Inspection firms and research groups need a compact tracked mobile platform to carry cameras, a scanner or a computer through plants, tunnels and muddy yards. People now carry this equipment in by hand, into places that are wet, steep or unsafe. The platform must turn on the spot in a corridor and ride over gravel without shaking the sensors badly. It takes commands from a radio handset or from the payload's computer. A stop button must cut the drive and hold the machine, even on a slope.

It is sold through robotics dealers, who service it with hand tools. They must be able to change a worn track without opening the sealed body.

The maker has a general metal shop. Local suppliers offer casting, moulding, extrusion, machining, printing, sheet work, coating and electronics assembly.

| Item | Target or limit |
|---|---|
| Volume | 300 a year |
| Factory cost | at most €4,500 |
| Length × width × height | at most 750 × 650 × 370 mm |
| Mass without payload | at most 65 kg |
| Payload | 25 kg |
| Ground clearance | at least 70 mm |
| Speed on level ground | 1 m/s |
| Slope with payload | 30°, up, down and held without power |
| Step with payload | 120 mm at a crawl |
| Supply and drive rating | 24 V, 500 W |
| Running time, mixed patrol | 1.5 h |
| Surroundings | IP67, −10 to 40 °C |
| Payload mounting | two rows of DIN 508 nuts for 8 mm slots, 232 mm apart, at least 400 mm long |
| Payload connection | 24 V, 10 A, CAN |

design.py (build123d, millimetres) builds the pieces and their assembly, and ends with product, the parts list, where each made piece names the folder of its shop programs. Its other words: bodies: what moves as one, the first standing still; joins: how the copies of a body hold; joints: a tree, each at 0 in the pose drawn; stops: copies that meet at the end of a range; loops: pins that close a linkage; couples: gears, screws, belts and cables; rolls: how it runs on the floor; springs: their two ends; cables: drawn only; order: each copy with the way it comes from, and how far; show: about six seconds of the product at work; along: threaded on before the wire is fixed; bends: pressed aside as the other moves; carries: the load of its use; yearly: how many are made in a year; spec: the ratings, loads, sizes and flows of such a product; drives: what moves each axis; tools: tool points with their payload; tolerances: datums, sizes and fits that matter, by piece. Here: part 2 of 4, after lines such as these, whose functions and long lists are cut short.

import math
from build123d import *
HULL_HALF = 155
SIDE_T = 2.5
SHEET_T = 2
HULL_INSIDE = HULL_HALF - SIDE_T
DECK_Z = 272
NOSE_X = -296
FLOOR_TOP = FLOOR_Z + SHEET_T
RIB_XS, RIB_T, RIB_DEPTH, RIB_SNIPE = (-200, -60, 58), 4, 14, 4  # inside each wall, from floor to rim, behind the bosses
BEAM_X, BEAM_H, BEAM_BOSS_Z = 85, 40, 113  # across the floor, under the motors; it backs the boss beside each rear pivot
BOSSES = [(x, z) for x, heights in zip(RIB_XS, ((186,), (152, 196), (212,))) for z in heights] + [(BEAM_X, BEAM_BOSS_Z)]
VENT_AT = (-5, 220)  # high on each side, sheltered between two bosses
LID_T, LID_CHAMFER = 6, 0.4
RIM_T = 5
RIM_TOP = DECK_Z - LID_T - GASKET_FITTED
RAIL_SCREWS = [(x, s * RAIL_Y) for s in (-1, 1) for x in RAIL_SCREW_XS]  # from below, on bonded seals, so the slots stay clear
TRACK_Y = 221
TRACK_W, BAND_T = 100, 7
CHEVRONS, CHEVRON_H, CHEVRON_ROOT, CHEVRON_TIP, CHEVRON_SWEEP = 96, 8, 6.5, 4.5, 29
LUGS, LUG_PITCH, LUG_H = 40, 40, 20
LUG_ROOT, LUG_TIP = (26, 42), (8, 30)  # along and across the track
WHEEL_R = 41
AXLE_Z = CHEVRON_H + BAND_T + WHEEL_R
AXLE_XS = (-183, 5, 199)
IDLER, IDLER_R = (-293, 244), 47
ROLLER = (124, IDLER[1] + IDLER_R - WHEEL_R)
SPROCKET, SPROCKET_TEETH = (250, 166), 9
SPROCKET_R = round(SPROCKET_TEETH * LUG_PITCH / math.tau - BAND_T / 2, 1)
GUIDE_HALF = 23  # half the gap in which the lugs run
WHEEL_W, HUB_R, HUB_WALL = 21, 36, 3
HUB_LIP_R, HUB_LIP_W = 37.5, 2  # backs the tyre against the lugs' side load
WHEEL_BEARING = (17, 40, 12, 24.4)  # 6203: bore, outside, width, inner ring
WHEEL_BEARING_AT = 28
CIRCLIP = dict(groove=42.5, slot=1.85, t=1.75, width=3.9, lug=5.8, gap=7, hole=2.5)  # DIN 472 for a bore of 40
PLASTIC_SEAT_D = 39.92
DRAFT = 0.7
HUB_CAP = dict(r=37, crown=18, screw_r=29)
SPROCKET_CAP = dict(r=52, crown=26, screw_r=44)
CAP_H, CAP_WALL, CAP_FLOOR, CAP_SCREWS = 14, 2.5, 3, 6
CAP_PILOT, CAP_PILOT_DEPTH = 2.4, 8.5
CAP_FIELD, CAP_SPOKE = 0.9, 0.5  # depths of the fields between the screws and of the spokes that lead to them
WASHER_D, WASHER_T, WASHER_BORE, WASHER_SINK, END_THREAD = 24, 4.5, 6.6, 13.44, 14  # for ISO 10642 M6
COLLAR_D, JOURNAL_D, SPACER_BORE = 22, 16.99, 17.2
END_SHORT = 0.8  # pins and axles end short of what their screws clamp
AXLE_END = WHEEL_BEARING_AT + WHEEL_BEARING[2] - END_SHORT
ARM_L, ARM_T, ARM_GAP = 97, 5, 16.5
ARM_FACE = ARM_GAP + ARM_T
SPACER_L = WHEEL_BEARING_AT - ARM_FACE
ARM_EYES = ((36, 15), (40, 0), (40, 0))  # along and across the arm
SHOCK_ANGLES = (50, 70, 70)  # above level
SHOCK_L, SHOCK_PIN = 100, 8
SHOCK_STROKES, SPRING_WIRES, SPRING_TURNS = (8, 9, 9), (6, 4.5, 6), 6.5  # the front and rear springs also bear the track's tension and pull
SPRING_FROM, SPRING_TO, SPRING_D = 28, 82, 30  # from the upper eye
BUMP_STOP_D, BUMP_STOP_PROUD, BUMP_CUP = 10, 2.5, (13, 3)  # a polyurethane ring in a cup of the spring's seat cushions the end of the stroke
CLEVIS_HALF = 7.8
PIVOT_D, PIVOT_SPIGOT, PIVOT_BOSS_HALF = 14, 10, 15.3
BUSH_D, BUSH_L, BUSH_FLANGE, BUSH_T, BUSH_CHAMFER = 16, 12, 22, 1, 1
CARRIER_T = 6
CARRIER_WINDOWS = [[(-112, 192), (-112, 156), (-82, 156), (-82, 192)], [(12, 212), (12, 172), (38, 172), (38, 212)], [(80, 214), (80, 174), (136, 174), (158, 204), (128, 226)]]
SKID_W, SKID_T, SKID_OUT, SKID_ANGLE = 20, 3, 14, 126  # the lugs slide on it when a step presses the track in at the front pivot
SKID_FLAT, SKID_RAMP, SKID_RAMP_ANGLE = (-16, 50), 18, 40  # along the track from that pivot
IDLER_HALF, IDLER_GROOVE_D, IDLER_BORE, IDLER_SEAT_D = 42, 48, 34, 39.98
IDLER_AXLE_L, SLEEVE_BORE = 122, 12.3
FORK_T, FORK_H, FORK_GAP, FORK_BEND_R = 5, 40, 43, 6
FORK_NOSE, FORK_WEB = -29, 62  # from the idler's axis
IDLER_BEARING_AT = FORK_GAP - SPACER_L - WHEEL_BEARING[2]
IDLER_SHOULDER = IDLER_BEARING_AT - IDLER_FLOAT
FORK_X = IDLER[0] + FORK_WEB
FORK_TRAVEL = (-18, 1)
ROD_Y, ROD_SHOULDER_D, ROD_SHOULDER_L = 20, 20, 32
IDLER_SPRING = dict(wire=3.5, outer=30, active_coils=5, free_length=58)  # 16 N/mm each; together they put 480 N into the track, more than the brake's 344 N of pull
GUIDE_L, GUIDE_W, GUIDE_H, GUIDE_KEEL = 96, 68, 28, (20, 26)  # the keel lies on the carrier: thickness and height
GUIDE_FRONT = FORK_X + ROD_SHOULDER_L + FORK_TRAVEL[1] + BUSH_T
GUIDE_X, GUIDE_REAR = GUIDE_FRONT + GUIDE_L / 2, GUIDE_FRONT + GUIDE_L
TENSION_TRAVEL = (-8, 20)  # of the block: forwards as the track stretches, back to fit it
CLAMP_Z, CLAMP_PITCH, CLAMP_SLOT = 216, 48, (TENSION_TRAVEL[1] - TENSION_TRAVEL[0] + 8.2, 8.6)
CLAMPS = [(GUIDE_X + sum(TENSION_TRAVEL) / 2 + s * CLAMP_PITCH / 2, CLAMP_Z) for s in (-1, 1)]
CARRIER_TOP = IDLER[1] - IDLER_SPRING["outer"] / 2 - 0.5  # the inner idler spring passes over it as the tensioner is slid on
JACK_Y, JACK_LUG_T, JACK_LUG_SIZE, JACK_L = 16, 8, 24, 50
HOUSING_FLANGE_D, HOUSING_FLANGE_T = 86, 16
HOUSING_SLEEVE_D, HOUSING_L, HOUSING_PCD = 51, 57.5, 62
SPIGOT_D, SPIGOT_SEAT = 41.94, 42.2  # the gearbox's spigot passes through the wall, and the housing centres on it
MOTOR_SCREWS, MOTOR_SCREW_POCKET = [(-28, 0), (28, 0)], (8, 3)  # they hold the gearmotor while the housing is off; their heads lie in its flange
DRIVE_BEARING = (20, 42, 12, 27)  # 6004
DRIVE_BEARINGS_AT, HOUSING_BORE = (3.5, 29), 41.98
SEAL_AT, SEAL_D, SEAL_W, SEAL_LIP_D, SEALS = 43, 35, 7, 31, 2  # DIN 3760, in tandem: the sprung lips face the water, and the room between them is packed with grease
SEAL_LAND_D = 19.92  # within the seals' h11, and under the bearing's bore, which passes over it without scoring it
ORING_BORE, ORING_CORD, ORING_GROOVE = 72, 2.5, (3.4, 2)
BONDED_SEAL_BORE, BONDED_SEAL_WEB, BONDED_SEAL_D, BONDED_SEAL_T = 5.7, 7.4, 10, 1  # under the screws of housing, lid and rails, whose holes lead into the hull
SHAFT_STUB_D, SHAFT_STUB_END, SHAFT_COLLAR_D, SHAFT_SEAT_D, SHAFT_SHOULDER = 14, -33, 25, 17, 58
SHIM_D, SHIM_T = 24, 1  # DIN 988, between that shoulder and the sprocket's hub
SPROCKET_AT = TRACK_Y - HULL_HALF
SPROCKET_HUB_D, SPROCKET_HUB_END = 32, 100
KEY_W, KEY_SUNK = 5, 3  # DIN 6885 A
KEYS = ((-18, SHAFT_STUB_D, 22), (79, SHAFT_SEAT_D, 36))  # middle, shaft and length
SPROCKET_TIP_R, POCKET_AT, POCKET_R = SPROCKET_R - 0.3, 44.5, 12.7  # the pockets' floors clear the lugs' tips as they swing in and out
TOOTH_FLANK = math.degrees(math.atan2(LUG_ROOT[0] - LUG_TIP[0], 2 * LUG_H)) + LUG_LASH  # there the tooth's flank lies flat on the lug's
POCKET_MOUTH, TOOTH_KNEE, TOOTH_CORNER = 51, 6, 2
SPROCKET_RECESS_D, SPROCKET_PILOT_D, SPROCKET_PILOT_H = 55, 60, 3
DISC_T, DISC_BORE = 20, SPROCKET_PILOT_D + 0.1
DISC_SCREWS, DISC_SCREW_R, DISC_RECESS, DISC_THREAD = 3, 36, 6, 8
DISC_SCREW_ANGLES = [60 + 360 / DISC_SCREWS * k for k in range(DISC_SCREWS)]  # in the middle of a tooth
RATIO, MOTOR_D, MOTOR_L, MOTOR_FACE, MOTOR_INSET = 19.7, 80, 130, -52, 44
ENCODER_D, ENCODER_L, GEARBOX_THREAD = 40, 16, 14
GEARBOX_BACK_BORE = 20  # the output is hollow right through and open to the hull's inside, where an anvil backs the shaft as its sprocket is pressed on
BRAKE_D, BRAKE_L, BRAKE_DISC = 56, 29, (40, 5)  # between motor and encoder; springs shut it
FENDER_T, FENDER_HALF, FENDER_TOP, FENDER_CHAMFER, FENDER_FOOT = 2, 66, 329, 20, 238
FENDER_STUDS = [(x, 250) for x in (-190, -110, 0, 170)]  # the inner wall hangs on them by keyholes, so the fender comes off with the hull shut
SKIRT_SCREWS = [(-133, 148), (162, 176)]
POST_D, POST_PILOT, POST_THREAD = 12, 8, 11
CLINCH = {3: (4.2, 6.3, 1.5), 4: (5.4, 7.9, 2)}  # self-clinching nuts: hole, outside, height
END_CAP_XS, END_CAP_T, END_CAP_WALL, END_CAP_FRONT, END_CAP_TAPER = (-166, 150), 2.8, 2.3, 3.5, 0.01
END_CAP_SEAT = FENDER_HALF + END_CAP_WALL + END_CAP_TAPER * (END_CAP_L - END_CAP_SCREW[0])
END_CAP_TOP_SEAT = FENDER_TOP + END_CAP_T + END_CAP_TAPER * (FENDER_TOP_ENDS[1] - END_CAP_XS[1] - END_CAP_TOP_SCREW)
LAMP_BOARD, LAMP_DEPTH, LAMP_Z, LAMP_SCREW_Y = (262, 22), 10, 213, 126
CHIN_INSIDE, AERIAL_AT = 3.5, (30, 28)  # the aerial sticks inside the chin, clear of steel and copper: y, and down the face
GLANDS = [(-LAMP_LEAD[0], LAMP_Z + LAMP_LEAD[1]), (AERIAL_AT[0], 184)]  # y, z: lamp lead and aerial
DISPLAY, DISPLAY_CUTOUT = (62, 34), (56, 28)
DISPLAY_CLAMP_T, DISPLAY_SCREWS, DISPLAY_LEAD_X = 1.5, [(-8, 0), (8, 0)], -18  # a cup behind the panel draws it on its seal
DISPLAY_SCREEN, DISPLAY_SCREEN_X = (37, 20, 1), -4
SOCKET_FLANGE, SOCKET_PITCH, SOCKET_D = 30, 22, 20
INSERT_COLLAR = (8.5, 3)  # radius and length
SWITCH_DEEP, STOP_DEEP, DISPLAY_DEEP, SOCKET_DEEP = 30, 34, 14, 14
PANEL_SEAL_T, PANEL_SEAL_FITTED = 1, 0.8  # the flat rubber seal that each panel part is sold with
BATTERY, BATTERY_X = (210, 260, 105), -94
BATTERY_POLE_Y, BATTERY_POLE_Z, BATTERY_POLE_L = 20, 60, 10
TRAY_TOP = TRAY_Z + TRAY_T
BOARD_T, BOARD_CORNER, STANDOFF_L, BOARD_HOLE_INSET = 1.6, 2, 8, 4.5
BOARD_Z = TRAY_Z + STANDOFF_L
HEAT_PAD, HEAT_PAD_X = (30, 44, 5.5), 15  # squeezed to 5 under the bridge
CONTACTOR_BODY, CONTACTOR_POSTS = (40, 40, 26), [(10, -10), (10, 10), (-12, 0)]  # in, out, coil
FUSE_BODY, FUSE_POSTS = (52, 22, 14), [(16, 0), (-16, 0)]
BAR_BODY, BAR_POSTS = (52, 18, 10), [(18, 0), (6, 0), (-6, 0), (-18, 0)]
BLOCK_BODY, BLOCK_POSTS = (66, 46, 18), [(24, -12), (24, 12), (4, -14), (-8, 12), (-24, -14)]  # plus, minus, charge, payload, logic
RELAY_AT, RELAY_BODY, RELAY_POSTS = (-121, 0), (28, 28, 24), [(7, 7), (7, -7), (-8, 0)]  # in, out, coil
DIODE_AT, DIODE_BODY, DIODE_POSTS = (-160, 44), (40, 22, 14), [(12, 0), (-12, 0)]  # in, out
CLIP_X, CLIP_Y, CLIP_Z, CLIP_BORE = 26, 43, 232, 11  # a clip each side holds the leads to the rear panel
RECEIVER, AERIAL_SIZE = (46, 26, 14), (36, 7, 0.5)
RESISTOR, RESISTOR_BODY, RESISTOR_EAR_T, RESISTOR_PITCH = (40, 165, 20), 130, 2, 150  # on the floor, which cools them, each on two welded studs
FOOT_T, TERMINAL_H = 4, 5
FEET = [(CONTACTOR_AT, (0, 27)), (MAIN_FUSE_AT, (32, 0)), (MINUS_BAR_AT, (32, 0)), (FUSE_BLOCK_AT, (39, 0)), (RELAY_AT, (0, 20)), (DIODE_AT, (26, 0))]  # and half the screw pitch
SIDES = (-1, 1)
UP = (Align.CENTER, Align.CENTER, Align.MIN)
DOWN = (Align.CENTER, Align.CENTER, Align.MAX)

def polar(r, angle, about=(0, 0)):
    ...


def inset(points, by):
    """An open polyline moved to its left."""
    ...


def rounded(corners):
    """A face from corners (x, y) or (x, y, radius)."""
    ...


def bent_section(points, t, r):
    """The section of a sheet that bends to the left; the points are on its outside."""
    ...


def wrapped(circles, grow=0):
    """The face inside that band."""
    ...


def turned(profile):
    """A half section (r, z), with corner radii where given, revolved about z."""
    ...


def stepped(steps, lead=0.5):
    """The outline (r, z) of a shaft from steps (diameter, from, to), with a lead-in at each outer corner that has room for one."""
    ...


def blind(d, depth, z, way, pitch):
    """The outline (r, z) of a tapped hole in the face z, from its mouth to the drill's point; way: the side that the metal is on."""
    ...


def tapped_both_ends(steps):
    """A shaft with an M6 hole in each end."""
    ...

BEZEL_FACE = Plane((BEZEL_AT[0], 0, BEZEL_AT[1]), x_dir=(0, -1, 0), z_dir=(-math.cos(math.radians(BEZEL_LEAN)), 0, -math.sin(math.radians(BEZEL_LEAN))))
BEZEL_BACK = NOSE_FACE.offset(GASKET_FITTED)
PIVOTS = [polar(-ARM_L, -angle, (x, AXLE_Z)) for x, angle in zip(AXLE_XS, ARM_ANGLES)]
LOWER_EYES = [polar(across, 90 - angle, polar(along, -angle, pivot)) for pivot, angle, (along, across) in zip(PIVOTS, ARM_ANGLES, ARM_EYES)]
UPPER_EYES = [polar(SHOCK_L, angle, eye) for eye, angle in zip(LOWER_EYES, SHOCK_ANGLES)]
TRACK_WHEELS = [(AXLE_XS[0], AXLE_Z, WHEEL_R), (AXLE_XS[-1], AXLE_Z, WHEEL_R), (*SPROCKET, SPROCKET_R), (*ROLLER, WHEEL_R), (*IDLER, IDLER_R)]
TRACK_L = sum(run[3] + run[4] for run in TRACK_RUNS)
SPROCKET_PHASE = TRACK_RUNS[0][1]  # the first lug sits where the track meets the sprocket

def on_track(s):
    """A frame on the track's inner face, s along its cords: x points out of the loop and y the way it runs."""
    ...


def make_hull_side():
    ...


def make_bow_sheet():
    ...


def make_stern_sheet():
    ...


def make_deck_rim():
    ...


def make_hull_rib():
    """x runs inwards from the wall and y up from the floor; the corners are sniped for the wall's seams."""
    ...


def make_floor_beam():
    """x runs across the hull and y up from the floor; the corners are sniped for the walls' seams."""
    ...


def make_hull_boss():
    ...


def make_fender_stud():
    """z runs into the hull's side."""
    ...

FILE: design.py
# ======== Track frame and suspension: plates are drawn in the side view

def skid_line():
    """The skid's face, from its upper end down; x runs up along the track from the front pivot, and y out towards the lugs."""
    low, high = ((along, SKID_OUT) for along in SKID_FLAT)
    return [polar(SKID_RAMP, -SKID_RAMP_ANGLE, high), high, low, polar(-SKID_RAMP, SKID_RAMP_ANGLE, low)]


def make_track_skid():
    with BuildPart() as skid:
        with BuildSketch():
            add(bent_section(skid_line(), SKID_T, SKID_T))
        extrude(amount=SKID_W / 2, both=True)
    return skid.part


def make_carrier():
    front, middle, rear = PIVOTS
    nose, top = FORK_X + FORK_TRAVEL[1] + TENSION_TRAVEL[1] + 4, ROLLER[1] + 16
    seat = [polar(out, SKID_ANGLE + 90, polar(along, SKID_ANGLE, front)) for along, out in inset(skid_line(), SKID_T)]

    def lobe(pivot, way, r=16):
        tip = polar(r, way, pivot)
        return [(*polar(r, way - 90, tip), r - 1), (*polar(r, way + 90, tip), r - 1)]
    with BuildPart() as carrier:
        with BuildSketch():
            add(rounded([(nose, CARRIER_TOP, 5), (nose, 214, 12), seat[0], (*seat[1], SKID_T), (*seat[2], SKID_T), seat[3], (-205, 130), (-160, 147), (-146, 135, 8), (-102, 135, 15), *lobe(middle, 268), (-52, 135, 15), (-10, 165), (10, 146, 10), (52, 146, 15),
                         (BEAM_X - 13, BEAM_BOSS_Z - 15, 12), lobe(rear, 268)[1], (142, 135, 15), (168, 160), (186, 168), (194, 174, 3), (194, 196, 8), (ROLLER[0] + 8, top, 16), (ROLLER[0] - 8, top, 16), (76, CARRIER_TOP, 20)]))
            with Locations(Location(front, SKID_ANGLE)):  # the front boss lies in a saddle, under the skid
                Rectangle(COLLAR_D + 0.2, SKID_OUT, align=(Align.CENTER, Align.MIN), mode=Mode.SUBTRACT)
            for eye, angle in zip(LOWER_EYES, SHOCK_ANGLES):  # room for each spring, and a tongue for its clevis
                half = [(-10, 19), (SHOCK_L - 24, 19, 3), (SHOCK_L - 20, 10, 3), (SHOCK_L - 11, 10, 3)]
                add(Location(eye, angle) * rounded([(a, -b, *r) for a, b, *r in half] + half[::-1]), mode=Mode.SUBTRACT)
            for window in CARRIER_WINDOWS:
                add(rounded([(*p, 6) for p in window]), mode=Mode.SUBTRACT)
            for d, places in ((COLLAR_D + 0.2, [*PIVOTS, ROLLER]), (9, BOSSES + CLAMPS), (SHOCK_PIN, UPPER_EYES), (POST_PILOT + 0.2, SKIRT_SCREWS)):
                with Locations(*places):
                    Circle(d / 2, mode=Mode.SUBTRACT)
        extrude(amount=CARRIER_T / 2, both=True)
    return carrier.part


PIVOT_BOSS_STEPS = [(COLLAR_D, -PIVOT_BOSS_HALF, PIVOT_BOSS_HALF)]


def shouldered(middle, half, ends, end):
    return [(ends, -end, -half), (middle, -half, half), (ends, half, end)]


PIVOT_PIN_STEPS = shouldered(PIVOT_D - 0.03, ARM_GAP, PIVOT_SPIGOT - 0.02, ARM_FACE - END_SHORT)
WHEEL_AXLE_STEPS = shouldered(COLLAR_D, ARM_GAP, JOURNAL_D, AXLE_END)
ROLLER_AXLE_STEPS = shouldered(COLLAR_D, WHEEL_BEARING_AT, JOURNAL_D, AXLE_END)
IDLER_SLEEVE_STEPS = shouldered(COLLAR_D, IDLER_BEARING_AT, JOURNAL_D, FORK_GAP - END_SHORT)
SPACER_STEPS = [(COLLAR_D, 0, SPACER_L)]
WASHER_STEPS = [(WASHER_D, 0, WASHER_T)]


def bored(steps, bore, lead=0):
    start, end, r = steps[0][1], steps[-1][2], bore / 2
    return turned(stepped(steps) + ([(r + lead, end), (r, end - lead), (r, start + lead), (r + lead, start)] if lead else [(r, end), (r, start)]))


def make_pivot_boss():
    return bored(PIVOT_BOSS_STEPS, BUSH_D, BUSH_CHAMFER)


def make_pivot_pin():
    return tapped_both_ends(PIVOT_PIN_STEPS)


def make_wheel_axle():
    return tapped_both_ends(WHEEL_AXLE_STEPS)


def make_roller_axle():
    return tapped_both_ends(ROLLER_AXLE_STEPS)


def make_spacer():
    return bored(SPACER_STEPS, SPACER_BORE)


def make_end_washer():
    return turned(stepped(WASHER_STEPS) + [(WASHER_SINK / 2, WASHER_T), (WASHER_BORE / 2, WASHER_T - (WASHER_SINK - WASHER_BORE) / 2), (WASHER_BORE / 2, 0)])


def arm_plate(circles, slots, eye):
    with BuildPart() as plate:
        with BuildSketch():
            add(wrapped(circles))
            for x, y, length, width in slots:
                with Locations((x, y)):
                    RectangleRounded(length, width, 3, mode=Mode.SUBTRACT)
            for d, place in ((PIVOT_SPIGOT, (0, 0)), (WHEEL_BEARING[0], (ARM_L, 0)), (SHOCK_PIN, eye)):
                with Locations(place):
                    Circle(d / 2, mode=Mode.SUBTRACT)
        extrude(amount=ARM_T / 2, both=True)
    return plate.part


def make_front_arm_plate():
    return arm_plate([(0, 0, 14), (ARM_L, 0, 15), (*ARM_EYES[0], 10)], [(32, -1, 28, 12)], ARM_EYES[0])


def make_arm_plate():
    return arm_plate([(0, 0, 20), (ARM_L, 0, 19)], [(22, 0, 12, 22), (66, 0, 26, 16)], ARM_EYES[1])


CIRCLIP_Z = WHEEL_BEARING_AT - GUIDE_HALF + WHEEL_BEARING[2]
TYRE_SEAT = [(HUB_R - math.tan(math.radians(DRAFT)) * (WHEEL_W - HUB_LIP_W), 0), (HUB_R, WHEEL_W - HUB_LIP_W), (HUB_LIP_R, WHEEL_W - HUB_LIP_W), (HUB_LIP_R, WHEEL_W)]


def make_wheel_hub():
    """z runs from the side of the lugs to the face. The polyester takes up no water, so the bearing stays tight; a circlip takes the side load."""
    slope, seat, web = math.tan(math.radians(DRAFT)), PLASTIC_SEAT_D / 2, WHEEL_W - HUB_WALL
    shoulder, lip = WHEEL_BEARING_AT - GUIDE_HALF, 16.5
    back = shoulder - HUB_WALL
    with BuildPart() as hub:
        add(turned([(seat + 0.6, WHEEL_W), (seat, WHEEL_W - 0.6), (seat, shoulder), (lip, shoulder), (lip + 0.1, back), (seat + HUB_WALL, back, 1), (seat + HUB_WALL + slope * (web - back), web, 1),
                    (HUB_R - HUB_WALL - slope * web, web, 1), (HUB_R - HUB_WALL, 0), *TYRE_SEAT]))
        with BuildSketch(Plane.XY.offset(web)):  # ribs
            with PolarLocations(HUB_CAP["screw_r"] - 1, CAP_SCREWS):
                Rectangle(12, 2.4)
        extrude(amount=back + 1 - web, taper=DRAFT)
        with BuildSketch(Plane.XY.offset(web)):  # bosses for the cap's screws
            with PolarLocations(HUB_CAP["screw_r"] + 1.5, CAP_SCREWS):
                RectangleRounded(9, 6.4, 2)
        extrude(amount=-8, taper=DRAFT)
        with Locations((0, 0, CIRCLIP_Z)):
            Cylinder(CIRCLIP["groove"] / 2, CIRCLIP["slot"], align=UP, mode=Mode.SUBTRACT)
        with Locations((0, 0, WHEEL_W)):
            with PolarLocations(HUB_CAP["screw_r"], CAP_SCREWS):
                Hole(CAP_PILOT / 2, CAP_PILOT_DEPTH)
    return hub.part


def make_tyre():
    return turned([(WHEEL_R, 0, 3), (WHEEL_R, WHEEL_W, 3), *TYRE_SEAT[::-1]])


def cap_dome(r, crown, less):
    """The dome of a wheel cap, so much under its outside."""
    with BuildPart(mode=Mode.PRIVATE) as dome:
        with BuildSketch(Plane.XZ):
            with BuildLine():
                edge, top = (r - less - 0.07, CAP_FLOOR + 0.5 - less / 2), (crown - less / 4, CAP_H - less)
                Polyline(top, (0, CAP_H - less), (0, 0), (r - less, 0), edge)
                RadiusArc(edge, top, -1.9 * (r - crown))
            make_face()
        revolve(axis=Axis.Z)
    return dome.part


def cap_wedges(start, end, narrow, wide, floor, turn=0):
    """Six drafted wedges between two radii, from a floor up through the dome."""
    with BuildPart(mode=Mode.PRIVATE) as wedges:
        for k in range(CAP_SCREWS):
            for z, grow in ((floor, 0), (CAP_H + 1, 0.7)):
                with BuildSketch(Plane.XY.offset(z).rotated((0, 0, turn + 360 / CAP_SCREWS * k))):
                    Polygon((start - grow, -narrow - grow), (end + grow, -wide - grow), (end + grow, wide + grow), (start - grow, narrow + grow), align=None)
            loft(ruled=True)
    return wedges.part


def cap_outside(r, crown, screw_r):
    with BuildPart(mode=Mode.PRIVATE) as panels:  # shallow fields between the screws
        add(cap_wedges(crown + 5, r - 4, r / 9, r / 6, CAP_FLOOR, 30))
        add(cap_dome(r, crown, CAP_FIELD), mode=Mode.SUBTRACT)
    with BuildPart(mode=Mode.PRIVATE) as spokes:  # sunk spokes, from the crown out to the screws' pockets
        add(cap_wedges(crown - 1, screw_r, crown / 5, 4.6, CAP_FLOOR))
        add(cap_dome(r, crown, CAP_SPOKE), mode=Mode.SUBTRACT)
    with BuildPart(mode=Mode.PRIVATE) as cap:
        add(cap_dome(r, crown, 0))
        add(cap_wedges(screw_r - 6, r + 2, 2.8, 8, CAP_FLOOR), mode=Mode.SUBTRACT)
        add([panels.part, spokes.part], mode=Mode.SUBTRACT)
        with PolarLocations(screw_r, CAP_SCREWS):
            Cylinder(1.7, CAP_H, align=UP, mode=Mode.SUBTRACT)
    return cap.part


def cap_room(r, crown, screw_r):
    with BuildPart(mode=Mode.PRIVATE) as room:
        add(cap_dome(r, crown, CAP_WALL))
        add(cap_wedges(screw_r - 8, r + 2, 4.2, 10, -1), mode=Mode.SUBTRACT)
    return room.part


def wheel_cap(sizes):
    with BuildPart() as cap:
        add(cap_outside(**sizes))
        add(cap_room(**sizes), mode=Mode.SUBTRACT)
    return cap.part


def make_hub_cap():
    return wheel_cap(HUB_CAP)


def make_sprocket_cap():
    return wheel_cap(SPROCKET_CAP)


# ======== Idler and tensioner: x from the idler's axis, y from the middle of the track

FORK_LINE = [(FORK_NOSE, -FORK_GAP - FORK_T), (FORK_WEB, -FORK_GAP - FORK_T), (FORK_WEB, FORK_GAP + FORK_T), (FORK_NOSE, FORK_GAP + FORK_T)]
ROD_END = GUIDE_REAR + BUSH_T - FORK_TRAVEL[0] - FORK_X
ROD_STEPS = [(PIVOT_SPIGOT - 0.02, END_SHORT - FORK_T, 0), (ROD_SHOULDER_D, 0, ROD_SHOULDER_L), (PIVOT_D - 0.05, ROD_SHOULDER_L, ROD_END)]
IDLER_SPRING_L = GUIDE_FRONT - FORK_X


def make_fork():
    with BuildPart() as fork:
        with BuildSketch():
            add(bent_section(FORK_LINE, FORK_T, FORK_BEND_R))
        extrude(amount=FORK_H / 2, both=True)
        fillet(fork.edges().filter_by(Axis.Y).group_by(Axis.X)[0], 10)
        Cylinder(SLEEVE_BORE / 2, 3 * FORK_GAP, rotation=(90, 0, 0), mode=Mode.SUBTRACT)
        with Locations(*[Plane((FORK_WEB, s * ROD_Y, 0), z_dir=(1, 0, 0)) for s in SIDES]):
            Hole(PIVOT_SPIGOT / 2, FORK_T)
    return fork.part


def make_guide_rod():
    """z runs rearwards from the fork."""
    return tapped_both_ends(ROD_STEPS)


def make_guide_block():
    """About the middle between its rods. Its ends are alike, so it serves left and right."""
    half, foot, keel = GUIDE_W / 2, -GUIDE_H / 2 - GUIDE_KEEL[1], (CARRIER_T / 2, CARRIER_T / 2 + GUIDE_KEEL[0])
    with BuildPart() as guide:
        with BuildSketch(Plane.YZ):
            Polygon((-half, GUIDE_H / 2), (-half, -GUIDE_H / 2), (keel[0], -GUIDE_H / 2), (keel[0], foot), (keel[1], foot), (keel[1], -GUIDE_H / 2), (half, -GUIDE_H / 2), (half, GUIDE_H / 2), align=None)
        extrude(amount=GUIDE_L / 2, both=True)
        with Locations(*[Plane((end * GUIDE_L / 2, s * ROD_Y, 0), z_dir=(end, 0, 0)) for end in SIDES for s in SIDES]):
            Hole(BUSH_D / 2, GUIDE_L)
            Cone(BUSH_D / 2, BUSH_D / 2 + BUSH_CHAMFER, BUSH_CHAMFER, align=DOWN, mode=Mode.SUBTRACT)
        with BuildSketch(Plane.XZ):
            with Locations(*[(s * CLAMP_PITCH / 2, CLAMP_Z - IDLER[1]) for s in SIDES]):
                SlotOverall(*CLAMP_SLOT)
        extrude(amount=-half, mode=Mode.SUBTRACT)
    return guide.part

def make_idler_spring():
    return ring(IDLER_SPRING["outer"] - 2 * IDLER_SPRING["wire"], IDLER_SPRING["outer"], 0, IDLER_SPRING_L)


def make_jack_lug():
    half, foot = JACK_LUG_SIZE / 2, CARRIER_T / 2 - JACK_Y
    with BuildPart() as lug:
        with BuildSketch():
            add(rounded([(foot, -half), (10, -half, 8), (10, half, 8), (foot, half)]))
            Circle(4, mode=Mode.SUBTRACT)  # M8
        extrude(amount=JACK_LUG_T)
    return lug.part


def make_idler():
    seat, groove = IDLER_SEAT_D / 2, IDLER_GROOVE_D / 2
    half = [(groove, GUIDE_HALF), (IDLER_R - 1, GUIDE_HALF), (IDLER_R, GUIDE_HALF + 1), (IDLER_R, IDLER_HALF - 1), (IDLER_R - 1, IDLER_HALF),
            (seat + 1, IDLER_HALF), (seat, IDLER_HALF - 1), (seat, IDLER_SHOULDER), (IDLER_BORE / 2, IDLER_SHOULDER)]
    return turned(half + [(r, -z) for r, z in half[::-1]])


def make_idler_sleeve():
    return bored(IDLER_SLEEVE_STEPS, SLEEVE_BORE)


# ======== Drive: z runs outwards from the hull's side

HOUSING_STEPS = [(HOUSING_FLANGE_D, 0, HOUSING_FLANGE_T), (HOUSING_SLEEVE_D, HOUSING_FLANGE_T, HOUSING_L)]
HOUSING_SHOULDER = DRIVE_BEARINGS_AT[1] + DRIVE_BEARING[2]
SHAFT_STEPS = [(SHAFT_STUB_D - 0.01, SHAFT_STUB_END, DRIVE_BEARINGS_AT[0]), (DRIVE_BEARING[0] + 0.01, DRIVE_BEARINGS_AT[0], DRIVE_BEARINGS_AT[0] + DRIVE_BEARING[2]),
               (SHAFT_COLLAR_D, DRIVE_BEARINGS_AT[0] + DRIVE_BEARING[2], DRIVE_BEARINGS_AT[1]), (DRIVE_BEARING[0] + 0.01, DRIVE_BEARINGS_AT[1], HOUSING_SHOULDER),
               (SEAL_LAND_D, HOUSING_SHOULDER, SHAFT_SHOULDER), (SHAFT_SEAT_D + 0.012, SHAFT_SHOULDER, SPROCKET_HUB_END - 0.5)]
GROUND_STEPS = SHAFT_STEPS[:2] + SHAFT_STEPS[3:]


def make_drive_housing():
    bore, back, middle = HOUSING_BORE / 2, HOUSING_STEPS[0][1], (ORING_BORE + ORING_CORD) / 2
    with BuildPart() as housing:
        add(turned(stepped(HOUSING_STEPS) + [(SEAL_D / 2 + 0.5, HOUSING_L), (SEAL_D / 2, HOUSING_L - 0.5), (SEAL_D / 2, SEAL_AT), (SEAL_LIP_D / 2, SEAL_AT), (SEAL_LIP_D / 2, HOUSING_SHOULDER),
                                             (bore, HOUSING_SHOULDER), (bore, back + 0.5), (bore + 0.5, back)]))
        with BuildSketch():
            Circle(middle + ORING_GROOVE[0] / 2)
            Circle(middle - ORING_GROOVE[0] / 2, mode=Mode.SUBTRACT)
        extrude(amount=ORING_GROOVE[1], mode=Mode.SUBTRACT)
        with PolarLocations(HOUSING_PCD / 2, 4, 45):
            Cylinder(2.75, HOUSING_FLANGE_T, align=UP, mode=Mode.SUBTRACT)
        with Locations(*MOTOR_SCREWS):
            Cylinder(MOTOR_SCREW_POCKET[0] / 2, MOTOR_SCREW_POCKET[1], align=UP, mode=Mode.SUBTRACT)
    return housing.part


def key_plane(z, d):
    """The floor of a keyway on the shaft's +x side."""
    return Plane((d / 2 - KEY_SUNK, 0, z), x_dir=(0, 0, 1), z_dir=(1, 0, 0))


def make_drive_shaft():
    with BuildPart() as shaft:
        add(turned([(0, SHAFT_STUB_END)] + stepped(SHAFT_STEPS) + blind(6, END_THREAD, SHAFT_STEPS[-1][2], -1, 1)))
        for z, d, length in KEYS:
            with BuildSketch(key_plane(z, d)):
                SlotOverall(length, KEY_W)
            extrude(amount=KEY_W, mode=Mode.SUBTRACT)
    return shaft.part


SPROCKET_HUB = (SHAFT_SHOULDER + SHIM_T - SPROCKET_AT, SPROCKET_HUB_END - SPROCKET_AT)  # its two faces
SPROCKET_STEPS = shouldered(2 * SPROCKET_TIP_R, GUIDE_HALF, SPROCKET_PILOT_D - 0.1, GUIDE_HALF + SPROCKET_PILOT_H) + [(SPROCKET_HUB_D, GUIDE_HALF + SPROCKET_PILOT_H, SPROCKET_HUB[1])]
KEYWAY_TOP = KEY_W - KEY_SUNK + 0.3


def pocket_side(inside=0):
    """Where the knee, the flank, the tooth's corner and the mouth begin, and where the mouth ends; so far inside the pocket on +x."""
    knee = (POCKET_AT, POCKET_R + TOOTH_KNEE)
    foot = polar(TOOTH_KNEE - TOOTH_CORNER, TOOTH_FLANK - 90, knee)
    corner = polar((POCKET_MOUTH - TOOTH_CORNER - foot[0]) / math.cos(math.radians(TOOTH_FLANK)), TOOTH_FLANK, foot)
    return [*[polar(TOOTH_KNEE + inside, angle - 90, knee) for angle in (0, TOOTH_FLANK)], *[polar(TOOTH_CORNER + inside, angle - 90, corner) for angle in (TOOTH_FLANK, 90)],
            (POCKET_MOUTH + inside, corner[1] + TOOTH_CORNER)]


def sprocket_pocket():
    knee, flank, corner, mouth, end = pocket_side()
    with BuildSketch(mode=Mode.PRIVATE) as pocket:
        with BuildLine():
            CenterArc((POCKET_AT, 0), POCKET_R, 90, 90)
            RadiusArc(knee, flank, -TOOTH_KNEE)
            Line(flank, corner)
            RadiusArc(corner, mouth, -TOOTH_CORNER)
            Polyline(mouth, end, (SPROCKET_R, end[1]), (SPROCKET_R, 0))
            mirror(about=Plane.XZ)
        make_face()
    return pocket.sketch


def make_sprocket():
    """z = 0 in the middle of the track."""
    back, recess, bore, (inner, outer) = SPROCKET_STEPS[0][1], SPROCKET_RECESS_D / 2, SHAFT_SEAT_D / 2, SPROCKET_HUB
    pocket = sprocket_pocket()
    with BuildPart() as sprocket:
        add(turned(stepped(SPROCKET_STEPS) + [(bore, outer), (bore, inner + 0.4), (bore + 0.4, inner), (recess, inner), (recess, back)]))
        with BuildSketch():  # a pocket for each lug
            with PolarLocations(0, SPROCKET_TEETH):
                add(pocket)
            Rectangle(bore + KEYWAY_TOP, KEY_W, align=(Align.MIN, Align.CENTER))
        extrude(amount=outer, both=True, mode=Mode.SUBTRACT)
        for angle in DISC_SCREW_ANGLES:
            with Locations(polar(DISC_SCREW_R, angle)):
                add(turned([(0, GUIDE_HALF)] + blind(4, DISC_THREAD, GUIDE_HALF, -1, 0.7)), mode=Mode.SUBTRACT)
                add(turned([(0, -GUIDE_HALF)] + blind(4, DISC_THREAD, -GUIDE_HALF, 1, 0.7)), mode=Mode.SUBTRACT)
    return sprocket.part


DISC_STEPS = [(2 * SPROCKET_R, 0, DISC_T)]


def make_sprocket_disc():
    with BuildPart() as disc:
        add(bored(DISC_STEPS, DISC_BORE, 0.5))
        with Locations((0, 0, DISC_T)):
            with PolarLocations(DISC_SCREW_R, DISC_SCREWS, DISC_SCREW_ANGLES[0]):
                CounterBoreHole(2.25, 4, DISC_RECESS, DISC_T)
            with PolarLocations(SPROCKET_CAP["screw_r"], CAP_SCREWS, 30):
                Hole(CAP_PILOT / 2, CAP_PILOT_DEPTH)
    return disc.part


# ======== Bought units

def make_track():
    sunk = 3
    chevron = [(BAND_T - sunk, -CHEVRON_ROOT / 2 - 0.4), (BAND_T + CHEVRON_H, -CHEVRON_TIP / 2), (BAND_T + CHEVRON_H, CHEVRON_TIP / 2), (BAND_T - sunk, CHEVRON_ROOT / 2 + 0.4)]
    ribs = []
    for k in range(CHEVRONS):
        sections = [on_track(k * TRACK_L / CHEVRONS - CHEVRON_SWEEP * abs(f)) * Wire.make_polygon([(*p, f * TRACK_W / 2) for p in chevron]) for f in (-1, 0, 1)]
        ribs.append(Solid.make_loft(sections, ruled=True))
    with BuildPart(mode=Mode.PRIVATE) as lug:
        for depth, size in ((sunk, LUG_ROOT), (0, LUG_ROOT), (-LUG_H, LUG_TIP)):
            with BuildSketch(Plane.YZ.offset(depth)):
                Rectangle(*size)
        loft(ruled=True)
    with BuildPart() as track:
        with BuildSketch():
            add(wrapped(TRACK_WHEELS, BAND_T))
            add(wrapped(TRACK_WHEELS), mode=Mode.SUBTRACT)
        extrude(amount=TRACK_W / 2, both=True)
        add(ribs + [on_track(k * TRACK_L / LUGS) * lug.part for k in range(LUGS)])
    return track.part


def make_shock_body(k):
    """z runs from the upper eye to the lower one; the pins lie along y."""
    end, pilot = SPRING_TO - SHOCK_STROKES[k], SPRING_D / 2 - SPRING_WIRES[k] - 0.5
    with BuildPart() as body:
        add(turned([(0, 12), (CLEVIS_HALF - 0.3, 12), (CLEVIS_HALF - 0.3, SPRING_FROM - 3), (15, SPRING_FROM - 3), (15, SPRING_FROM), (pilot, SPRING_FROM), (pilot, SPRING_FROM + 4), (8, SPRING_FROM + 4), (8, end),
                    (3.03, end), (3.03, end - 6), (6, end - 6), (6, SPRING_FROM + 6), (0, SPRING_FROM + 6)]))
        with BuildSketch(Plane.XZ):
            add(rounded([(-8, -8, 7.5), (8, -8, 7.5), (8, 17), (-8, 17)]))
            Circle(SHOCK_PIN / 2 + 0.02, mode=Mode.SUBTRACT)
        extrude(amount=CLEVIS_HALF, both=True)
        Box(20, CARRIER_T + 0.6, 26, mode=Mode.SUBTRACT)
    return body.part


def make_shock_rod(k):
    piston, cup, floor = SPRING_TO - SHOCK_STROKES[k] - 6, BUMP_CUP[0] / 2, SPRING_TO + BUMP_CUP[1]
    with BuildPart() as rod:
        add(turned([(0, piston - 8), (5.97, piston - 8), (5.97, piston), (3, piston), (3, floor), (cup, floor), (cup, SPRING_TO), (15, SPRING_TO), (15, SPRING_TO + 3),
                    (5.5, SPRING_TO + 7), (5.5, SHOCK_L), (0, SHOCK_L)]))
        with Locations((0, 0, SHOCK_L)):
            Cylinder(7.5, 2 * ARM_GAP - 0.6, rotation=(90, 0, 0))
            Cylinder(SHOCK_PIN / 2 + 0.02, 2 * ARM_GAP, rotation=(90, 0, 0), mode=Mode.SUBTRACT)
    return rod.part


def make_bump_stop():
    return ring(6, BUMP_STOP_D, SPRING_TO - BUMP_STOP_PROUD, SPRING_TO + BUMP_CUP[1])


def make_shock_spring(k):
    length, wire = SPRING_TO - SPRING_FROM, SPRING_WIRES[k]
    with BuildPart() as spring:
        with BuildLine():
            coil = Helix((length - 1) / SPRING_TURNS, length - 1, (SPRING_D - wire) / 2, center=(0, 0, 0.5))
        with BuildSketch(Plane(coil @ 0, z_dir=coil % 0)):
            Circle(wire / 2)
        sweep(is_frenet=True)
        Box(2 * SPRING_D, 2 * SPRING_D, length, align=UP, mode=Mode.INTERSECT)  # ground ends
    return spring.part


# The gearmotor: z runs outwards from its flange; the motor's axis lies along x
MOTOR_AXIS = Plane((MOTOR_FACE, 0, -MOTOR_INSET), x_dir=(0, 0, 1), z_dir=(-1, 0, 0))


def make_gearbox_case():
    spigot = DRIVE_BEARINGS_AT[0] + SIDE_T - 0.3
    with BuildPart() as case:
        add(turned([(GEARBOX_BACK_BORE / 2, -68), (26, -68, 3), (26, -48), (37, -48, 3), (37, 0), (SPIGOT_D / 2, 0), (SPIGOT_D / 2, spigot - 0.5), (SPIGOT_D / 2 - 0.5, spigot), (18, spigot), (18, 0),
                    (GEARBOX_BACK_BORE / 2, 0)]))
        with Locations(MOTOR_AXIS):
            add(turned([(0, -40), (22, -40), (22, -8), (MOTOR_D / 2, -8), (MOTOR_D / 2, 0), (0, 0)]))
            Cylinder(10.5, 38, align=DOWN, mode=Mode.SUBTRACT)
        add(turned([(0, -64.2), (12.03, -64.2), (12.03, -36), (32.5, -36), (32.5, -24), (12.03, -24), (12.03, -0.0), (0, 0)]), mode=Mode.SUBTRACT)
        with PolarLocations(HOUSING_PCD / 2, 4, 45):
            Hole(2.5, GEARBOX_THREAD)
        with Locations(*MOTOR_SCREWS):
            Hole(2, GEARBOX_THREAD)
    return case.part


def make_gearbox_output():
    bore = SHAFT_STUB_D / 2
    with BuildPart() as output:
        add(turned([(bore + 0.5, -64), (12, -64), (12, -34), (31, -34), (31, -24.2), (12, -24.2), (12, 0), (bore + 0.5, 0), (bore, -0.5), (bore, -63.5)]))
        Box(bore + KEYWAY_TOP, KEY_W, 32, align=(Align.MIN, Align.CENTER, Align.MAX), mode=Mode.SUBTRACT)
    return output.part


def make_motor_stator():
    with BuildPart() as stator:
        add(turned([(5.03, 0), (MOTOR_D / 2, 0), (MOTOR_D / 2, MOTOR_L, 4), (5.03, MOTOR_L), (5.03, MOTOR_L - 10), (34, MOTOR_L - 10), (34, 92), (28.6, 92), (28.6, 16), (34, 16), (34, 10), (5.03, 10)]))
        with Locations((-MOTOR_D / 2, 0, MOTOR_L - 18)):  # socket for the brush leads
            Box(10, 18, 16)
    return stator.part


def make_motor_rotor():
    return turned([(0, -34), (6, -34), (9, -20), (5, -20), (5, 10.2), (8, 10.2), (8, 14), (22, 14, 4), (22, 20), (28, 20), (28, 88), (22, 88), (22, 96, 4), (12, 96), (12, 112), (8, 112),
                   (8, MOTOR_L - 10.2), (5, MOTOR_L - 10.2), (5, MOTOR_L), (4, MOTOR_L), (4, MOTOR_L + BRAKE_L + 6), (0, MOTOR_L + BRAKE_L + 6)])


def make_brake():
    """Its coil body and armature plate, in a dust band; the disc runs between that plate and the motor's steel end."""
    room, depth = BRAKE_DISC[0] / 2 + 2, BRAKE_DISC[1] + 0.3
    with BuildPart() as brake:
        add(turned([(room, 0), (BRAKE_D / 2, 0), (BRAKE_D / 2, BRAKE_L, 1), (7.5, BRAKE_L), (7.5, depth), (room, depth)]))
        with Locations((-BRAKE_D / 2, 0, BRAKE_L / 3)):  # socket for the coil's leads
            Box(8, 10, 7)
    return brake.part


def make_brake_disc():
    """Drawn released; its hub is keyed to the motor's shaft."""
    r, t = BRAKE_DISC[0] / 2, BRAKE_DISC[1]
    return turned([(4, 0.15), (r, 0.15), (r, t + 0.15), (7, t + 0.15), (7, 2 * t), (4, 2 * t)])


def make_encoder():
    with BuildPart() as encoder:
        add(turned([(8, 0), (ENCODER_D / 2, 0), (ENCODER_D / 2, ENCODER_L, 2), (0, ENCODER_L), (0, 7.5), (8, 7.5)]))
        with Locations((-ENCODER_D / 2, 0, ENCODER_L / 2)):
            Box(8, 12, 7)
    return encoder.part


def make_battery():
    with BuildPart() as battery:
        Box(*BATTERY, align=UP)
        fillet(battery.edges(), 4)
        with Locations(*[Plane((BATTERY[0] / 2, s * BATTERY_POLE_Y, BATTERY_POLE_Z), z_dir=(1, 0, 0)) for s in SIDES]):
            Cylinder(7, BATTERY_POLE_L, align=UP)
    return battery.part


def footed(foot, body, posts):
    """A piece of switchgear: a foot with two screw holes, a body (l, w, h) and terminals (x, y) on top."""
    with BuildPart() as unit:
        with BuildSketch():
            RectangleRounded(max(2 * foot[0] + 10, body[0]), max(2 * foot[1] + 10, body[1]), 4)
            with Locations(foot, (-foot[0], -foot[1])):
                Circle(2.25, mode=Mode.SUBTRACT)
        extrude(amount=FOOT_T)
        with BuildSketch():
            RectangleRounded(*body[:2], min(body[:2]) / 5)
        extrude(amount=body[2])
        with Locations(*[(*p, body[2]) for p in posts]):
            Cylinder(3.5, TERMINAL_H, align=UP)
    return unit.part


def make_contactor():
    return footed(FEET[0][1], CONTACTOR_BODY, CONTACTOR_POSTS)


def make_main_fuse():
    return footed(FEET[1][1], FUSE_BODY, FUSE_POSTS)


def make_minus_bar():
    return footed(FEET[2][1], BAR_BODY, BAR_POSTS)


def make_fuse_block():
    return footed(FEET[3][1], BLOCK_BODY, BLOCK_POSTS)


def make_relay():
    return footed(FEET[4][1], RELAY_BODY, RELAY_POSTS)


def make_charge_diode():
    return footed(FEET[5][1], DIODE_BODY, DIODE_POSTS)


def make_brake_resistor():
    """A wire winding, potted in an aluminium case with an ear at each end."""
    with BuildPart() as resistor:
        with BuildSketch(Plane.XZ):
            Trapezoid(RESISTOR[0], RESISTOR[2], 80, align=(Align.CENTER, Align.MIN))
        extrude(amount=RESISTOR_BODY / 2, both=True)
        with BuildSketch():
            RectangleRounded(RESISTOR[0] - 8, RESISTOR[1], 3)
            with GridLocations(0, RESISTOR_PITCH, 1, 2):
                Circle(3, mode=Mode.SUBTRACT)
        extrude(amount=RESISTOR_EAR_T)
    return resistor.part


def make_harness_clip():
    """A loop on a stem; the leads run along x."""
    height, outer = CLIP_Z - TRAY_TOP, CLIP_BORE / 2 + 1.5
    with BuildPart() as clip:
        Box(14, 14, 2, align=UP)
        Cylinder(2, height - outer + 0.8, align=UP)
        with BuildSketch(Plane.YZ):
            with Locations((0, height)):
                Circle(outer)
                Circle(CLIP_BORE / 2, mode=Mode.SUBTRACT)
        extrude(amount=2.5, both=True)
    return clip.part


def block(size, r=2):
    with BuildPart() as piece:
        Box(*size, align=UP)
        fillet(piece.edges().filter_by(Axis.Z), r)
    return piece.part


def make_receiver():
    return block(RECEIVER)


def make_aerial():
    return block(AERIAL_SIZE)


def make_heat_pad():
    return block(HEAT_PAD)


# Panel parts seat on z = 0 and reach behind it
def make_power_switch():
    return turned([(0, -SWITCH_DEEP), (8, -SWITCH_DEEP), (8, -16), (9.5, -16), (9.5, 0), (11, 0), (11, 1), (9.5, 2), (7.55, 2), (7.55, -6), (0, -6)])


def make_power_button():
    return turned([(0, -3), (7.5, -3), (7.5, 2), (6.5, 2), (6.5, 1.7), (5.7, 1.7), (5.7, 2), (0, 2)])


def make_stop_switch():
    return turned([(0, -STOP_DEEP), (7.9, -STOP_DEEP), (7.9, -9.5), (8, -9.5), (8, 0), (10, 0), (10, 5, 1.2), (6.6, 5), (6.6, -5), (0, -5)])


def make_stop_button():
    return turned([(0, 0), (6.55, 0), (6.55, 10), (14.5, 10, 1.5), (14.5, 21, 6), (3, 22), (3, 21.5), (0, 21.5)])


def make_display():
    with BuildPart() as display:
        Box(*DISPLAY, 2.5, align=UP)
        Box(DISPLAY_CUTOUT[0] - 0.5, DISPLAY_CUTOUT[1] - 0.5, DISPLAY_DEEP, align=DOWN)
        with Locations((DISPLAY_SCREEN_X, 0, 2.5)):
            Box(*DISPLAY_SCREEN, align=DOWN, mode=Mode.SUBTRACT)
        with Locations((23, -6, 2.5), (23, 6, 2.5)):
            Cylinder(3.5, 1, align=UP)
        with Locations(*[(*at, -DISPLAY_DEEP) for at in DISPLAY_SCREWS]):
            Cylinder(1.5, 7, align=UP, mode=Mode.SUBTRACT)
    return display.part


def make_display_clamp():
    """Its rim bears on the panel all round, and its floor meets the display when the seal is squeezed."""
    floor, rim = -DISPLAY_DEEP - DISPLAY_CLAMP_T, -SHEET_T - PANEL_SEAL_FITTED
    with BuildPart() as clamp:
        with BuildSketch(Plane.XY.offset(floor)):
            RectangleRounded(*DISPLAY, 2)
        extrude(amount=rim - floor)
        Box(DISPLAY_CUTOUT[0] + 1, DISPLAY_CUTOUT[1] + 1, DISPLAY_DEEP, align=DOWN, mode=Mode.SUBTRACT)
        with Locations(*DISPLAY_SCREWS):
            Hole(1.7, -floor)
        with Locations((DISPLAY_LEAD_X, 0)):
            Hole(5, -floor)
    return clamp.part


def make_display_seal():
    with BuildPart() as seal:
        with BuildSketch():
            Rectangle(*DISPLAY)
            Rectangle(DISPLAY_CUTOUT[0] - 0.5, DISPLAY_CUTOUT[1] - 0.5, mode=Mode.SUBTRACT)
        extrude(amount=PANEL_SEAL_T)
    return seal.part


def make_display_screen():
    return block(DISPLAY_SCREEN, 0.5)


def socket_flange(thick):
    with BuildPart(mode=Mode.PRIVATE) as flange:
        with BuildSketch():
            RectangleRounded(SOCKET_FLANGE, SOCKET_FLANGE, 3)
            Circle(SOCKET_D / 2, mode=Mode.SUBTRACT)
            with GridLocations(SOCKET_PITCH, SOCKET_PITCH, 2, 2):
                Circle(1.7, mode=Mode.SUBTRACT)
        extrude(amount=thick)
    return flange.part


def make_socket(key):
    with BuildPart() as socket:
        add(socket_flange(2.2))
        with GridLocations(SOCKET_PITCH, SOCKET_PITCH, 2, 2):  # a pad under each screw
            Cylinder(3.6, 3, align=UP)
            Cylinder(1.7, 3, align=UP, mode=Mode.SUBTRACT)
        add(turned([(7.5, -SOCKET_DEEP), (SOCKET_D / 2, -SOCKET_DEEP), (SOCKET_D / 2, 2), (11, 2), (11, 10, 1), (7.5, 10)]))
        Cylinder(7.5, 8, mode=Mode.SUBTRACT)
        Cylinder(*INSERT_COLLAR, align=DOWN, mode=Mode.SUBTRACT)
        with BuildSketch(Plane.XY.offset(2)):  # hinge of the dust cap
            Polygon((-7, 9), (7, 9), (7, 15), (4.5, 17.5), (-4.5, 17.5), (-7, 15), align=None)
        extrude(amount=6)
        with PolarLocations(7.5, 1, key):
            Box(3, 2, 8, align=UP)
    return socket.part


def make_socket_insert(key):
    with BuildPart() as insert:
        Cylinder(*INSERT_COLLAR, align=DOWN)
        with Locations((0, 0, 8)):
            Cylinder(7.5, SOCKET_DEEP + 8, align=DOWN)
            with PolarLocations(4.2, 4, 45):
                Hole(1.5, 9)
            Box(15, 1.2, 2, mode=Mode.SUBTRACT)
            Box(1.2, 15, 2, mode=Mode.SUBTRACT)
        with PolarLocations(7.5, 1, key):
            Box(3, 2, 8, align=UP, mode=Mode.SUBTRACT)
    return insert.part


# ======== Standard parts

CAP_HEADS = {3: (5.5, 2.5), 4: (7, 3), 5: (8.5, 4), 8: (13, 6)}  # ISO 4762: head, key
BUTTON_HEADS = {3: (5.7, 1.65, 2), 4: (7.6, 2.2, 2.5), 5: (9.5, 2.75, 3)}  # ISO 7380: head, height, key
SUNK_KEYS = {3: 2, 6: 4}  # ISO 10642


def socket_screw(head, d, length, key, depth):
    """head: its outline (r, z) from the shank to the top."""
    top = head[-1][1]
    with BuildPart() as screw:
        add(turned([(0, -length), (0.4 * d, -length), (d / 2, 0.1 * d - length), *head, (0, top)]))
        with BuildSketch(Plane.XY.offset(top)):
            RegularPolygon(key / 2, 6, major_radius=False)
        extrude(amount=-depth, mode=Mode.SUBTRACT)
    return screw.part


def make_cap_screw(d, length):
    head, key = CAP_HEADS[d]
    return socket_screw([(d / 2, 0), (head / 2, 0), (head / 2, 0.9 * d), (head / 2 - 0.1 * d, d)], d, length, key, d / 2)


def make_button_screw(d, length):
    head, height, key = BUTTON_HEADS[d]
    return socket_screw([(d / 2, 0), (head / 2, 0), (head / 2, 0.15 * height), (0.39 * head, 0.65 * height), (0.22 * head, height)], d, length, key, 0.55 * height)


def make_sunk_screw(d, length):
    return socket_screw([(d / 2, -0.62 * d), (1.12 * d, 0)], d, length, SUNK_KEYS[d], 0.4 * d)


def make_shoulder_screw(length):
    """ISO 7379, 8 mm shoulder, M6."""
    return socket_screw([(3, -length), (3.99, -length), (3.99, 0), (6.5, 0), (6.5, 5), (6, 5.5)], 6, length + 11, 4, 3)


def hexagon(flats, height, bore=0, extra=None):
    with BuildPart() as piece:
        with BuildSketch():
            RegularPolygon(flats / 2, 6, major_radius=False)
        extrude(amount=height)
        add(turned([(0, 0), (flats / 2, 0), (0.6 * flats, 0.06 * flats), (0.6 * flats, height - 0.06 * flats), (flats / 2, height), (0, height)]), mode=Mode.INTERSECT)
        if extra:
            add(turned(extra))
        if bore:
            Cylinder(bore / 2, 60, mode=Mode.SUBTRACT)
    return piece.part


def make_hex_bolt(length):
    return hexagon(13, 5.3, extra=[(0, -length), (3.4, -length), (4, 0.6 - length), (4, 1), (0, 1)])


def make_lock_nut():
    """M6."""
    flats, height, collar = 10, 5.2, 7
    return hexagon(flats, height, 6, [(0, 1), (0.47 * flats, 1), (0.47 * flats, height), (0.4 * flats, collar), (0, collar)])


def make_flange_nut():
    return hexagon(18, 12, 12, [(0, 0), (13, 0), (13, 1.8), (9, 3.6), (0, 3.6)])


def make_resistor_nut():
    """M4, with a flange."""
    return hexagon(7, 4.6, 4, [(0, 0), (5, 0), (5, 0.8), (3.5, 1.5), (0, 1.5)])


def make_weld_stud():
    """M4 x 10, as welded."""
    return turned([(0, 0), (2.75, 0), (2.75, 0.75), (2.5, 1), (1.75, 1), (1.75, 2), (2, 2), (2, 9.6), (1.6, 10), (0, 10)])


def make_gland():
    return hexagon(15, 3.5, 5, [(0, -8), (6, -8), (6, 5.5), (8.35, 5.5), (8.35, 17), (6, 22), (0, 22)])


def make_vent():
    return hexagon(17, 4, extra=[(0, -10), (6, -10), (6, 1), (7.8, 1), (7.8, 7, 2), (0, 7)])


def ring(bore, outside, start, end):
    return turned([(bore / 2, start), (outside / 2, start), (outside / 2, end), (bore / 2, end)])


def make_inner_ring(bearing):
    return ring(bearing[0], bearing[3], 0, bearing[2])


def make_outer_ring(bearing):
    """With its balls and seals."""
    inner, outer, width = bearing[3] / 2 + 0.25, bearing[1] / 2, bearing[2]
    return turned([(inner, 0.5), (outer - 3, 0.5), (outer - 3, 0), (outer, 0, 0.5), (outer, width, 0.5), (outer - 3, width), (outer - 3, width - 0.5), (inner, width - 0.5)])


def make_circlip():
    """Sprung into its groove; it thins towards its lugs."""
    outer, width, gap, hole = CIRCLIP["groove"] / 2, CIRCLIP["width"], CIRCLIP["gap"], CIRCLIP["hole"]
    reach = outer - CIRCLIP["lug"] + hole
    eyes = [polar(reach, s * math.degrees(math.asin((gap / 2 + hole) / reach)) - 90) for s in SIDES]
    with BuildPart() as circlip:
        with BuildSketch():
            Circle(outer)
            with Locations((0, -0.2 * width)):
                Circle(outer - 0.8 * width, mode=Mode.SUBTRACT)
            with Locations(*eyes):
                Circle(hole + 0.2)
                Circle(hole / 2, mode=Mode.SUBTRACT)
            Rectangle(gap, 2 * outer, align=(Align.CENTER, Align.MAX), mode=Mode.SUBTRACT)
            Circle(outer, mode=Mode.INTERSECT)
        extrude(amount=CIRCLIP["t"])
    return circlip.part


def make_bush():
    return turned([(PIVOT_D / 2, BUSH_T - BUSH_L), (BUSH_D / 2, BUSH_T - BUSH_L), (BUSH_D / 2, 0), (BUSH_FLANGE / 2, 0), (BUSH_FLANGE / 2, BUSH_T), (PIVOT_D / 2, BUSH_T)])


def make_shaft_seal():
    """Its closed back lies on z = 0; the sprung lip is drawn as it is before the shaft spreads it."""
    shaft, outer = DRIVE_BEARING[0] / 2, SEAL_D / 2
    return turned([(shaft + 1.5, 0), (outer, 0), (outer, SEAL_W), (outer - 1.6, SEAL_W), (outer - 1.6, 2), (shaft + 2.2, 2), (shaft + 2.4, 6.5), (shaft + 1.5, 6.5), (shaft - 0.4, 5), (shaft + 1.4, 1.8)])


def make_o_ring():
    with BuildPart() as o_ring:
        Torus((ORING_BORE + ORING_CORD) / 2, ORING_CORD / 2)
    return o_ring.part


def make_bonded_seal_lip():
    """Free, it stands out of its steel ring on both faces."""
    bore, web, t = BONDED_SEAL_BORE / 2, BONDED_SEAL_WEB / 2, BONDED_SEAL_T
    half = [(bore, 0.3), (bore + 0.2, -0.15), (bore + 0.45, -0.15), (web, 0)]
    return turned(half + [(r, t - z) for r, z in half[::-1]])


def make_key(length):
    with BuildPart() as key:
        with BuildSketch():
            SlotOverall(length, KEY_W)
        extrude(amount=KEY_W)
    return key.part


def make_clinch_nut(d):
    shank, outside, height = CLINCH[d]
    return turned([(d / 2, -0.9), (shank / 2, -0.9), (shank / 2, 0), (outside / 2, 0), (outside / 2, height), (d / 2, height)])


def make_idler_axle():
    return turned([(0, -IDLER_AXLE_L)] + stepped([(12, -IDLER_AXLE_L, 0)], 1) + [(0, 0)])


# ======== Places

def across(at, y, way, turn=0):
    """At (x, z) and y, with the piece's z along way * y and its x turned up from the robot's by so many degrees."""
    dx, dz = polar(1, turn)
    return Plane((at[0], y, at[1]), x_dir=(dx, 0, dz), z_dir=(0, way, 0)).location


def beside(at, side, offset, way, turn=0):
    """The same on one track, offset from its middle; offset and way count outwards from the hull."""
    return across(at, side * (TRACK_Y + offset), side * way, turn)


def plate_at(at, y, turn=0):
    return across(at, y, -1, turn)


def drive(side, z, way=1, turn=SPROCKET_PHASE):
    return across(SPROCKET, side * (HULL_HALF + z), side * way, turn)


def shock(side, k):
    dx, dz = polar(-1, SHOCK_ANGLES[k])
    return Plane((UPPER_EYES[k][0], side * TRACK_Y, UPPER_EYES[k][1]), x_dir=(dz, 0, -dx), z_dir=(dx, 0, dz)).location

def on_rod(rod, x, way=1):
    """On one of the fork's rods, with the piece's z along way * x."""
    side, s = rod
    return Plane((x, side * (TRACK_Y + s * ROD_Y), IDLER[1]), z_dir=(way, 0, 0)).location


def jack_at(side, x):
    return Plane((x, side * (TRACK_Y + JACK_Y), CLAMP_Z), x_dir=(0, side, 0), z_dir=(1, 0, 0)).location


def end_cap(side, end):
    return Location((END_CAP_XS[end > 0], side * TRACK_Y, 0), (0, 0, 0 if end > 0 else 180))


def behind(plane, depth):
    """Behind a panel, facing inwards."""
    return plane.location * Location((0, 0, -depth), (180, 0, 0))


def on_tray(at, z=TRAY_TOP):
    return Location((*at, z))


STATIONS = [(side, k) for side in SIDES for k in range(3)]
RODS = [(side, s) for side in SIDES for s in SIDES]
WHEELS = [(side, (AXLE_XS[k], AXLE_Z), way) for side, k in STATIONS for way in SIDES] + [(side, ROLLER, way) for side in SIDES for way in SIDES]
HUB_CAPS = [beside((AXLE_XS[k], AXLE_Z), side, GUIDE_HALF + WHEEL_W, 1) for side, k in STATIONS]
SPROCKET_CAPS = [drive(side, SPROCKET_AT + GUIDE_HALF + DISC_T, 1, SPROCKET_PHASE + 30) for side in SIDES]
DISCS = [drive(side, SPROCKET_AT + way * GUIDE_HALF, way) for side in SIDES for way in SIDES]
HOUSINGS = [drive(side, 0, turn=0) for side in SIDES]
GEARMOTORS = [drive(side, -SIDE_T, turn=0) for side in SIDES]
END_WASHERS = ([beside(at, side, way * (WHEEL_BEARING_AT + WHEEL_BEARING[2]), way) for side, at, way in WHEELS]
               + [beside(PIVOTS[k], side, way * ARM_FACE, way) for side, k in STATIONS for way in SIDES] + [drive(side, SPROCKET_HUB_END) for side in SIDES]
               + [on_rod(rod, FORK_X + x, way) for rod in RODS for x, way in ((-FORK_T, -1), (ROD_END, 1))])
BUSHES = ([beside(PIVOTS[k], side, way * PIVOT_BOSS_HALF, way) for side, k in STATIONS for way in SIDES]
          + [on_rod(rod, GUIDE_X + way * GUIDE_L / 2, way) for rod in RODS for way in SIDES])
END_CAPS = [end_cap(side, end) for side in SIDES for end in SIDES]
END_CAP_GRIPS = [*[END_CAP_SEAT - FENDER_HALF + FENDER_T] * 2, END_CAP_TOP_SEAT - FENDER_TOP + FENDER_T]  # from each screw's seat to its nut
UNDER_RAILS = [behind(Plane((*at, DECK_Z)), LID_T) for at in RAIL_SCREWS]
LAMP = Plane(BEZEL_BACK.location * Pos(0, LAMP_Z, LAMP_DEPTH - BOARD_T))
GLAND_PLANES = [Plane((NOSE_X + SHEET_T, y, z), z_dir=(1, 0, 0)) for y, z in GLANDS]
VENT_PLANES = [Plane(across(VENT_AT, side * HULL_HALF, side)) for side in SIDES]
AERIAL = Plane(behind(BEZEL_FACE, CHIN_INSIDE) * Pos(-AERIAL_AT[0], AERIAL_AT[1]))
SEAT_Z = BOARD_Z + BOARD_T


if __name__ == "__main__":
    def each(piece, places):
        return [(place.location if isinstance(place, Plane) else place) * piece for place in places]

    def round_about(places, r, count, z, start=0):
        return [place * Pos(*polar(r, start + 360 / count * k), z) for place in places for k in range(count)]

    assembly = Compound(children=[
        *each(make_bow_sheet(), [Location()]),  # Bow sheet
        *each(make_stern_sheet(), [Location()]),  # Stern sheet
        *each(make_hull_side(), [plate_at((0, 0), side * (HULL_HALF - SIDE_T / 2)) for side in SIDES]),  # Hull side
        *each(make_deck_rim(), [Pos(0, 0, RIM_TOP - RIM_T)]),  # Deck rim
        *each(make_hull_rib(), [Plane((x, side * HULL_INSIDE, FLOOR_TOP), x_dir=(0, -side, 0), z_dir=(-side, 0, 0)) for side in SIDES for x in RIB_XS]),  # Hull rib
        *each(make_floor_beam(), [Plane.YZ.offset(BEAM_X).location * Pos(0, FLOOR_TOP)]),  # Floor beam
        *each(make_hull_boss(), [across(at, side * HULL_HALF, side) for side in SIDES for at in BOSSES]),  # Hull boss
        *each(make_fender_stud(), [across(at, side * HULL_HALF, -side) for side in SIDES for at in FENDER_STUDS]),  # Fender stud
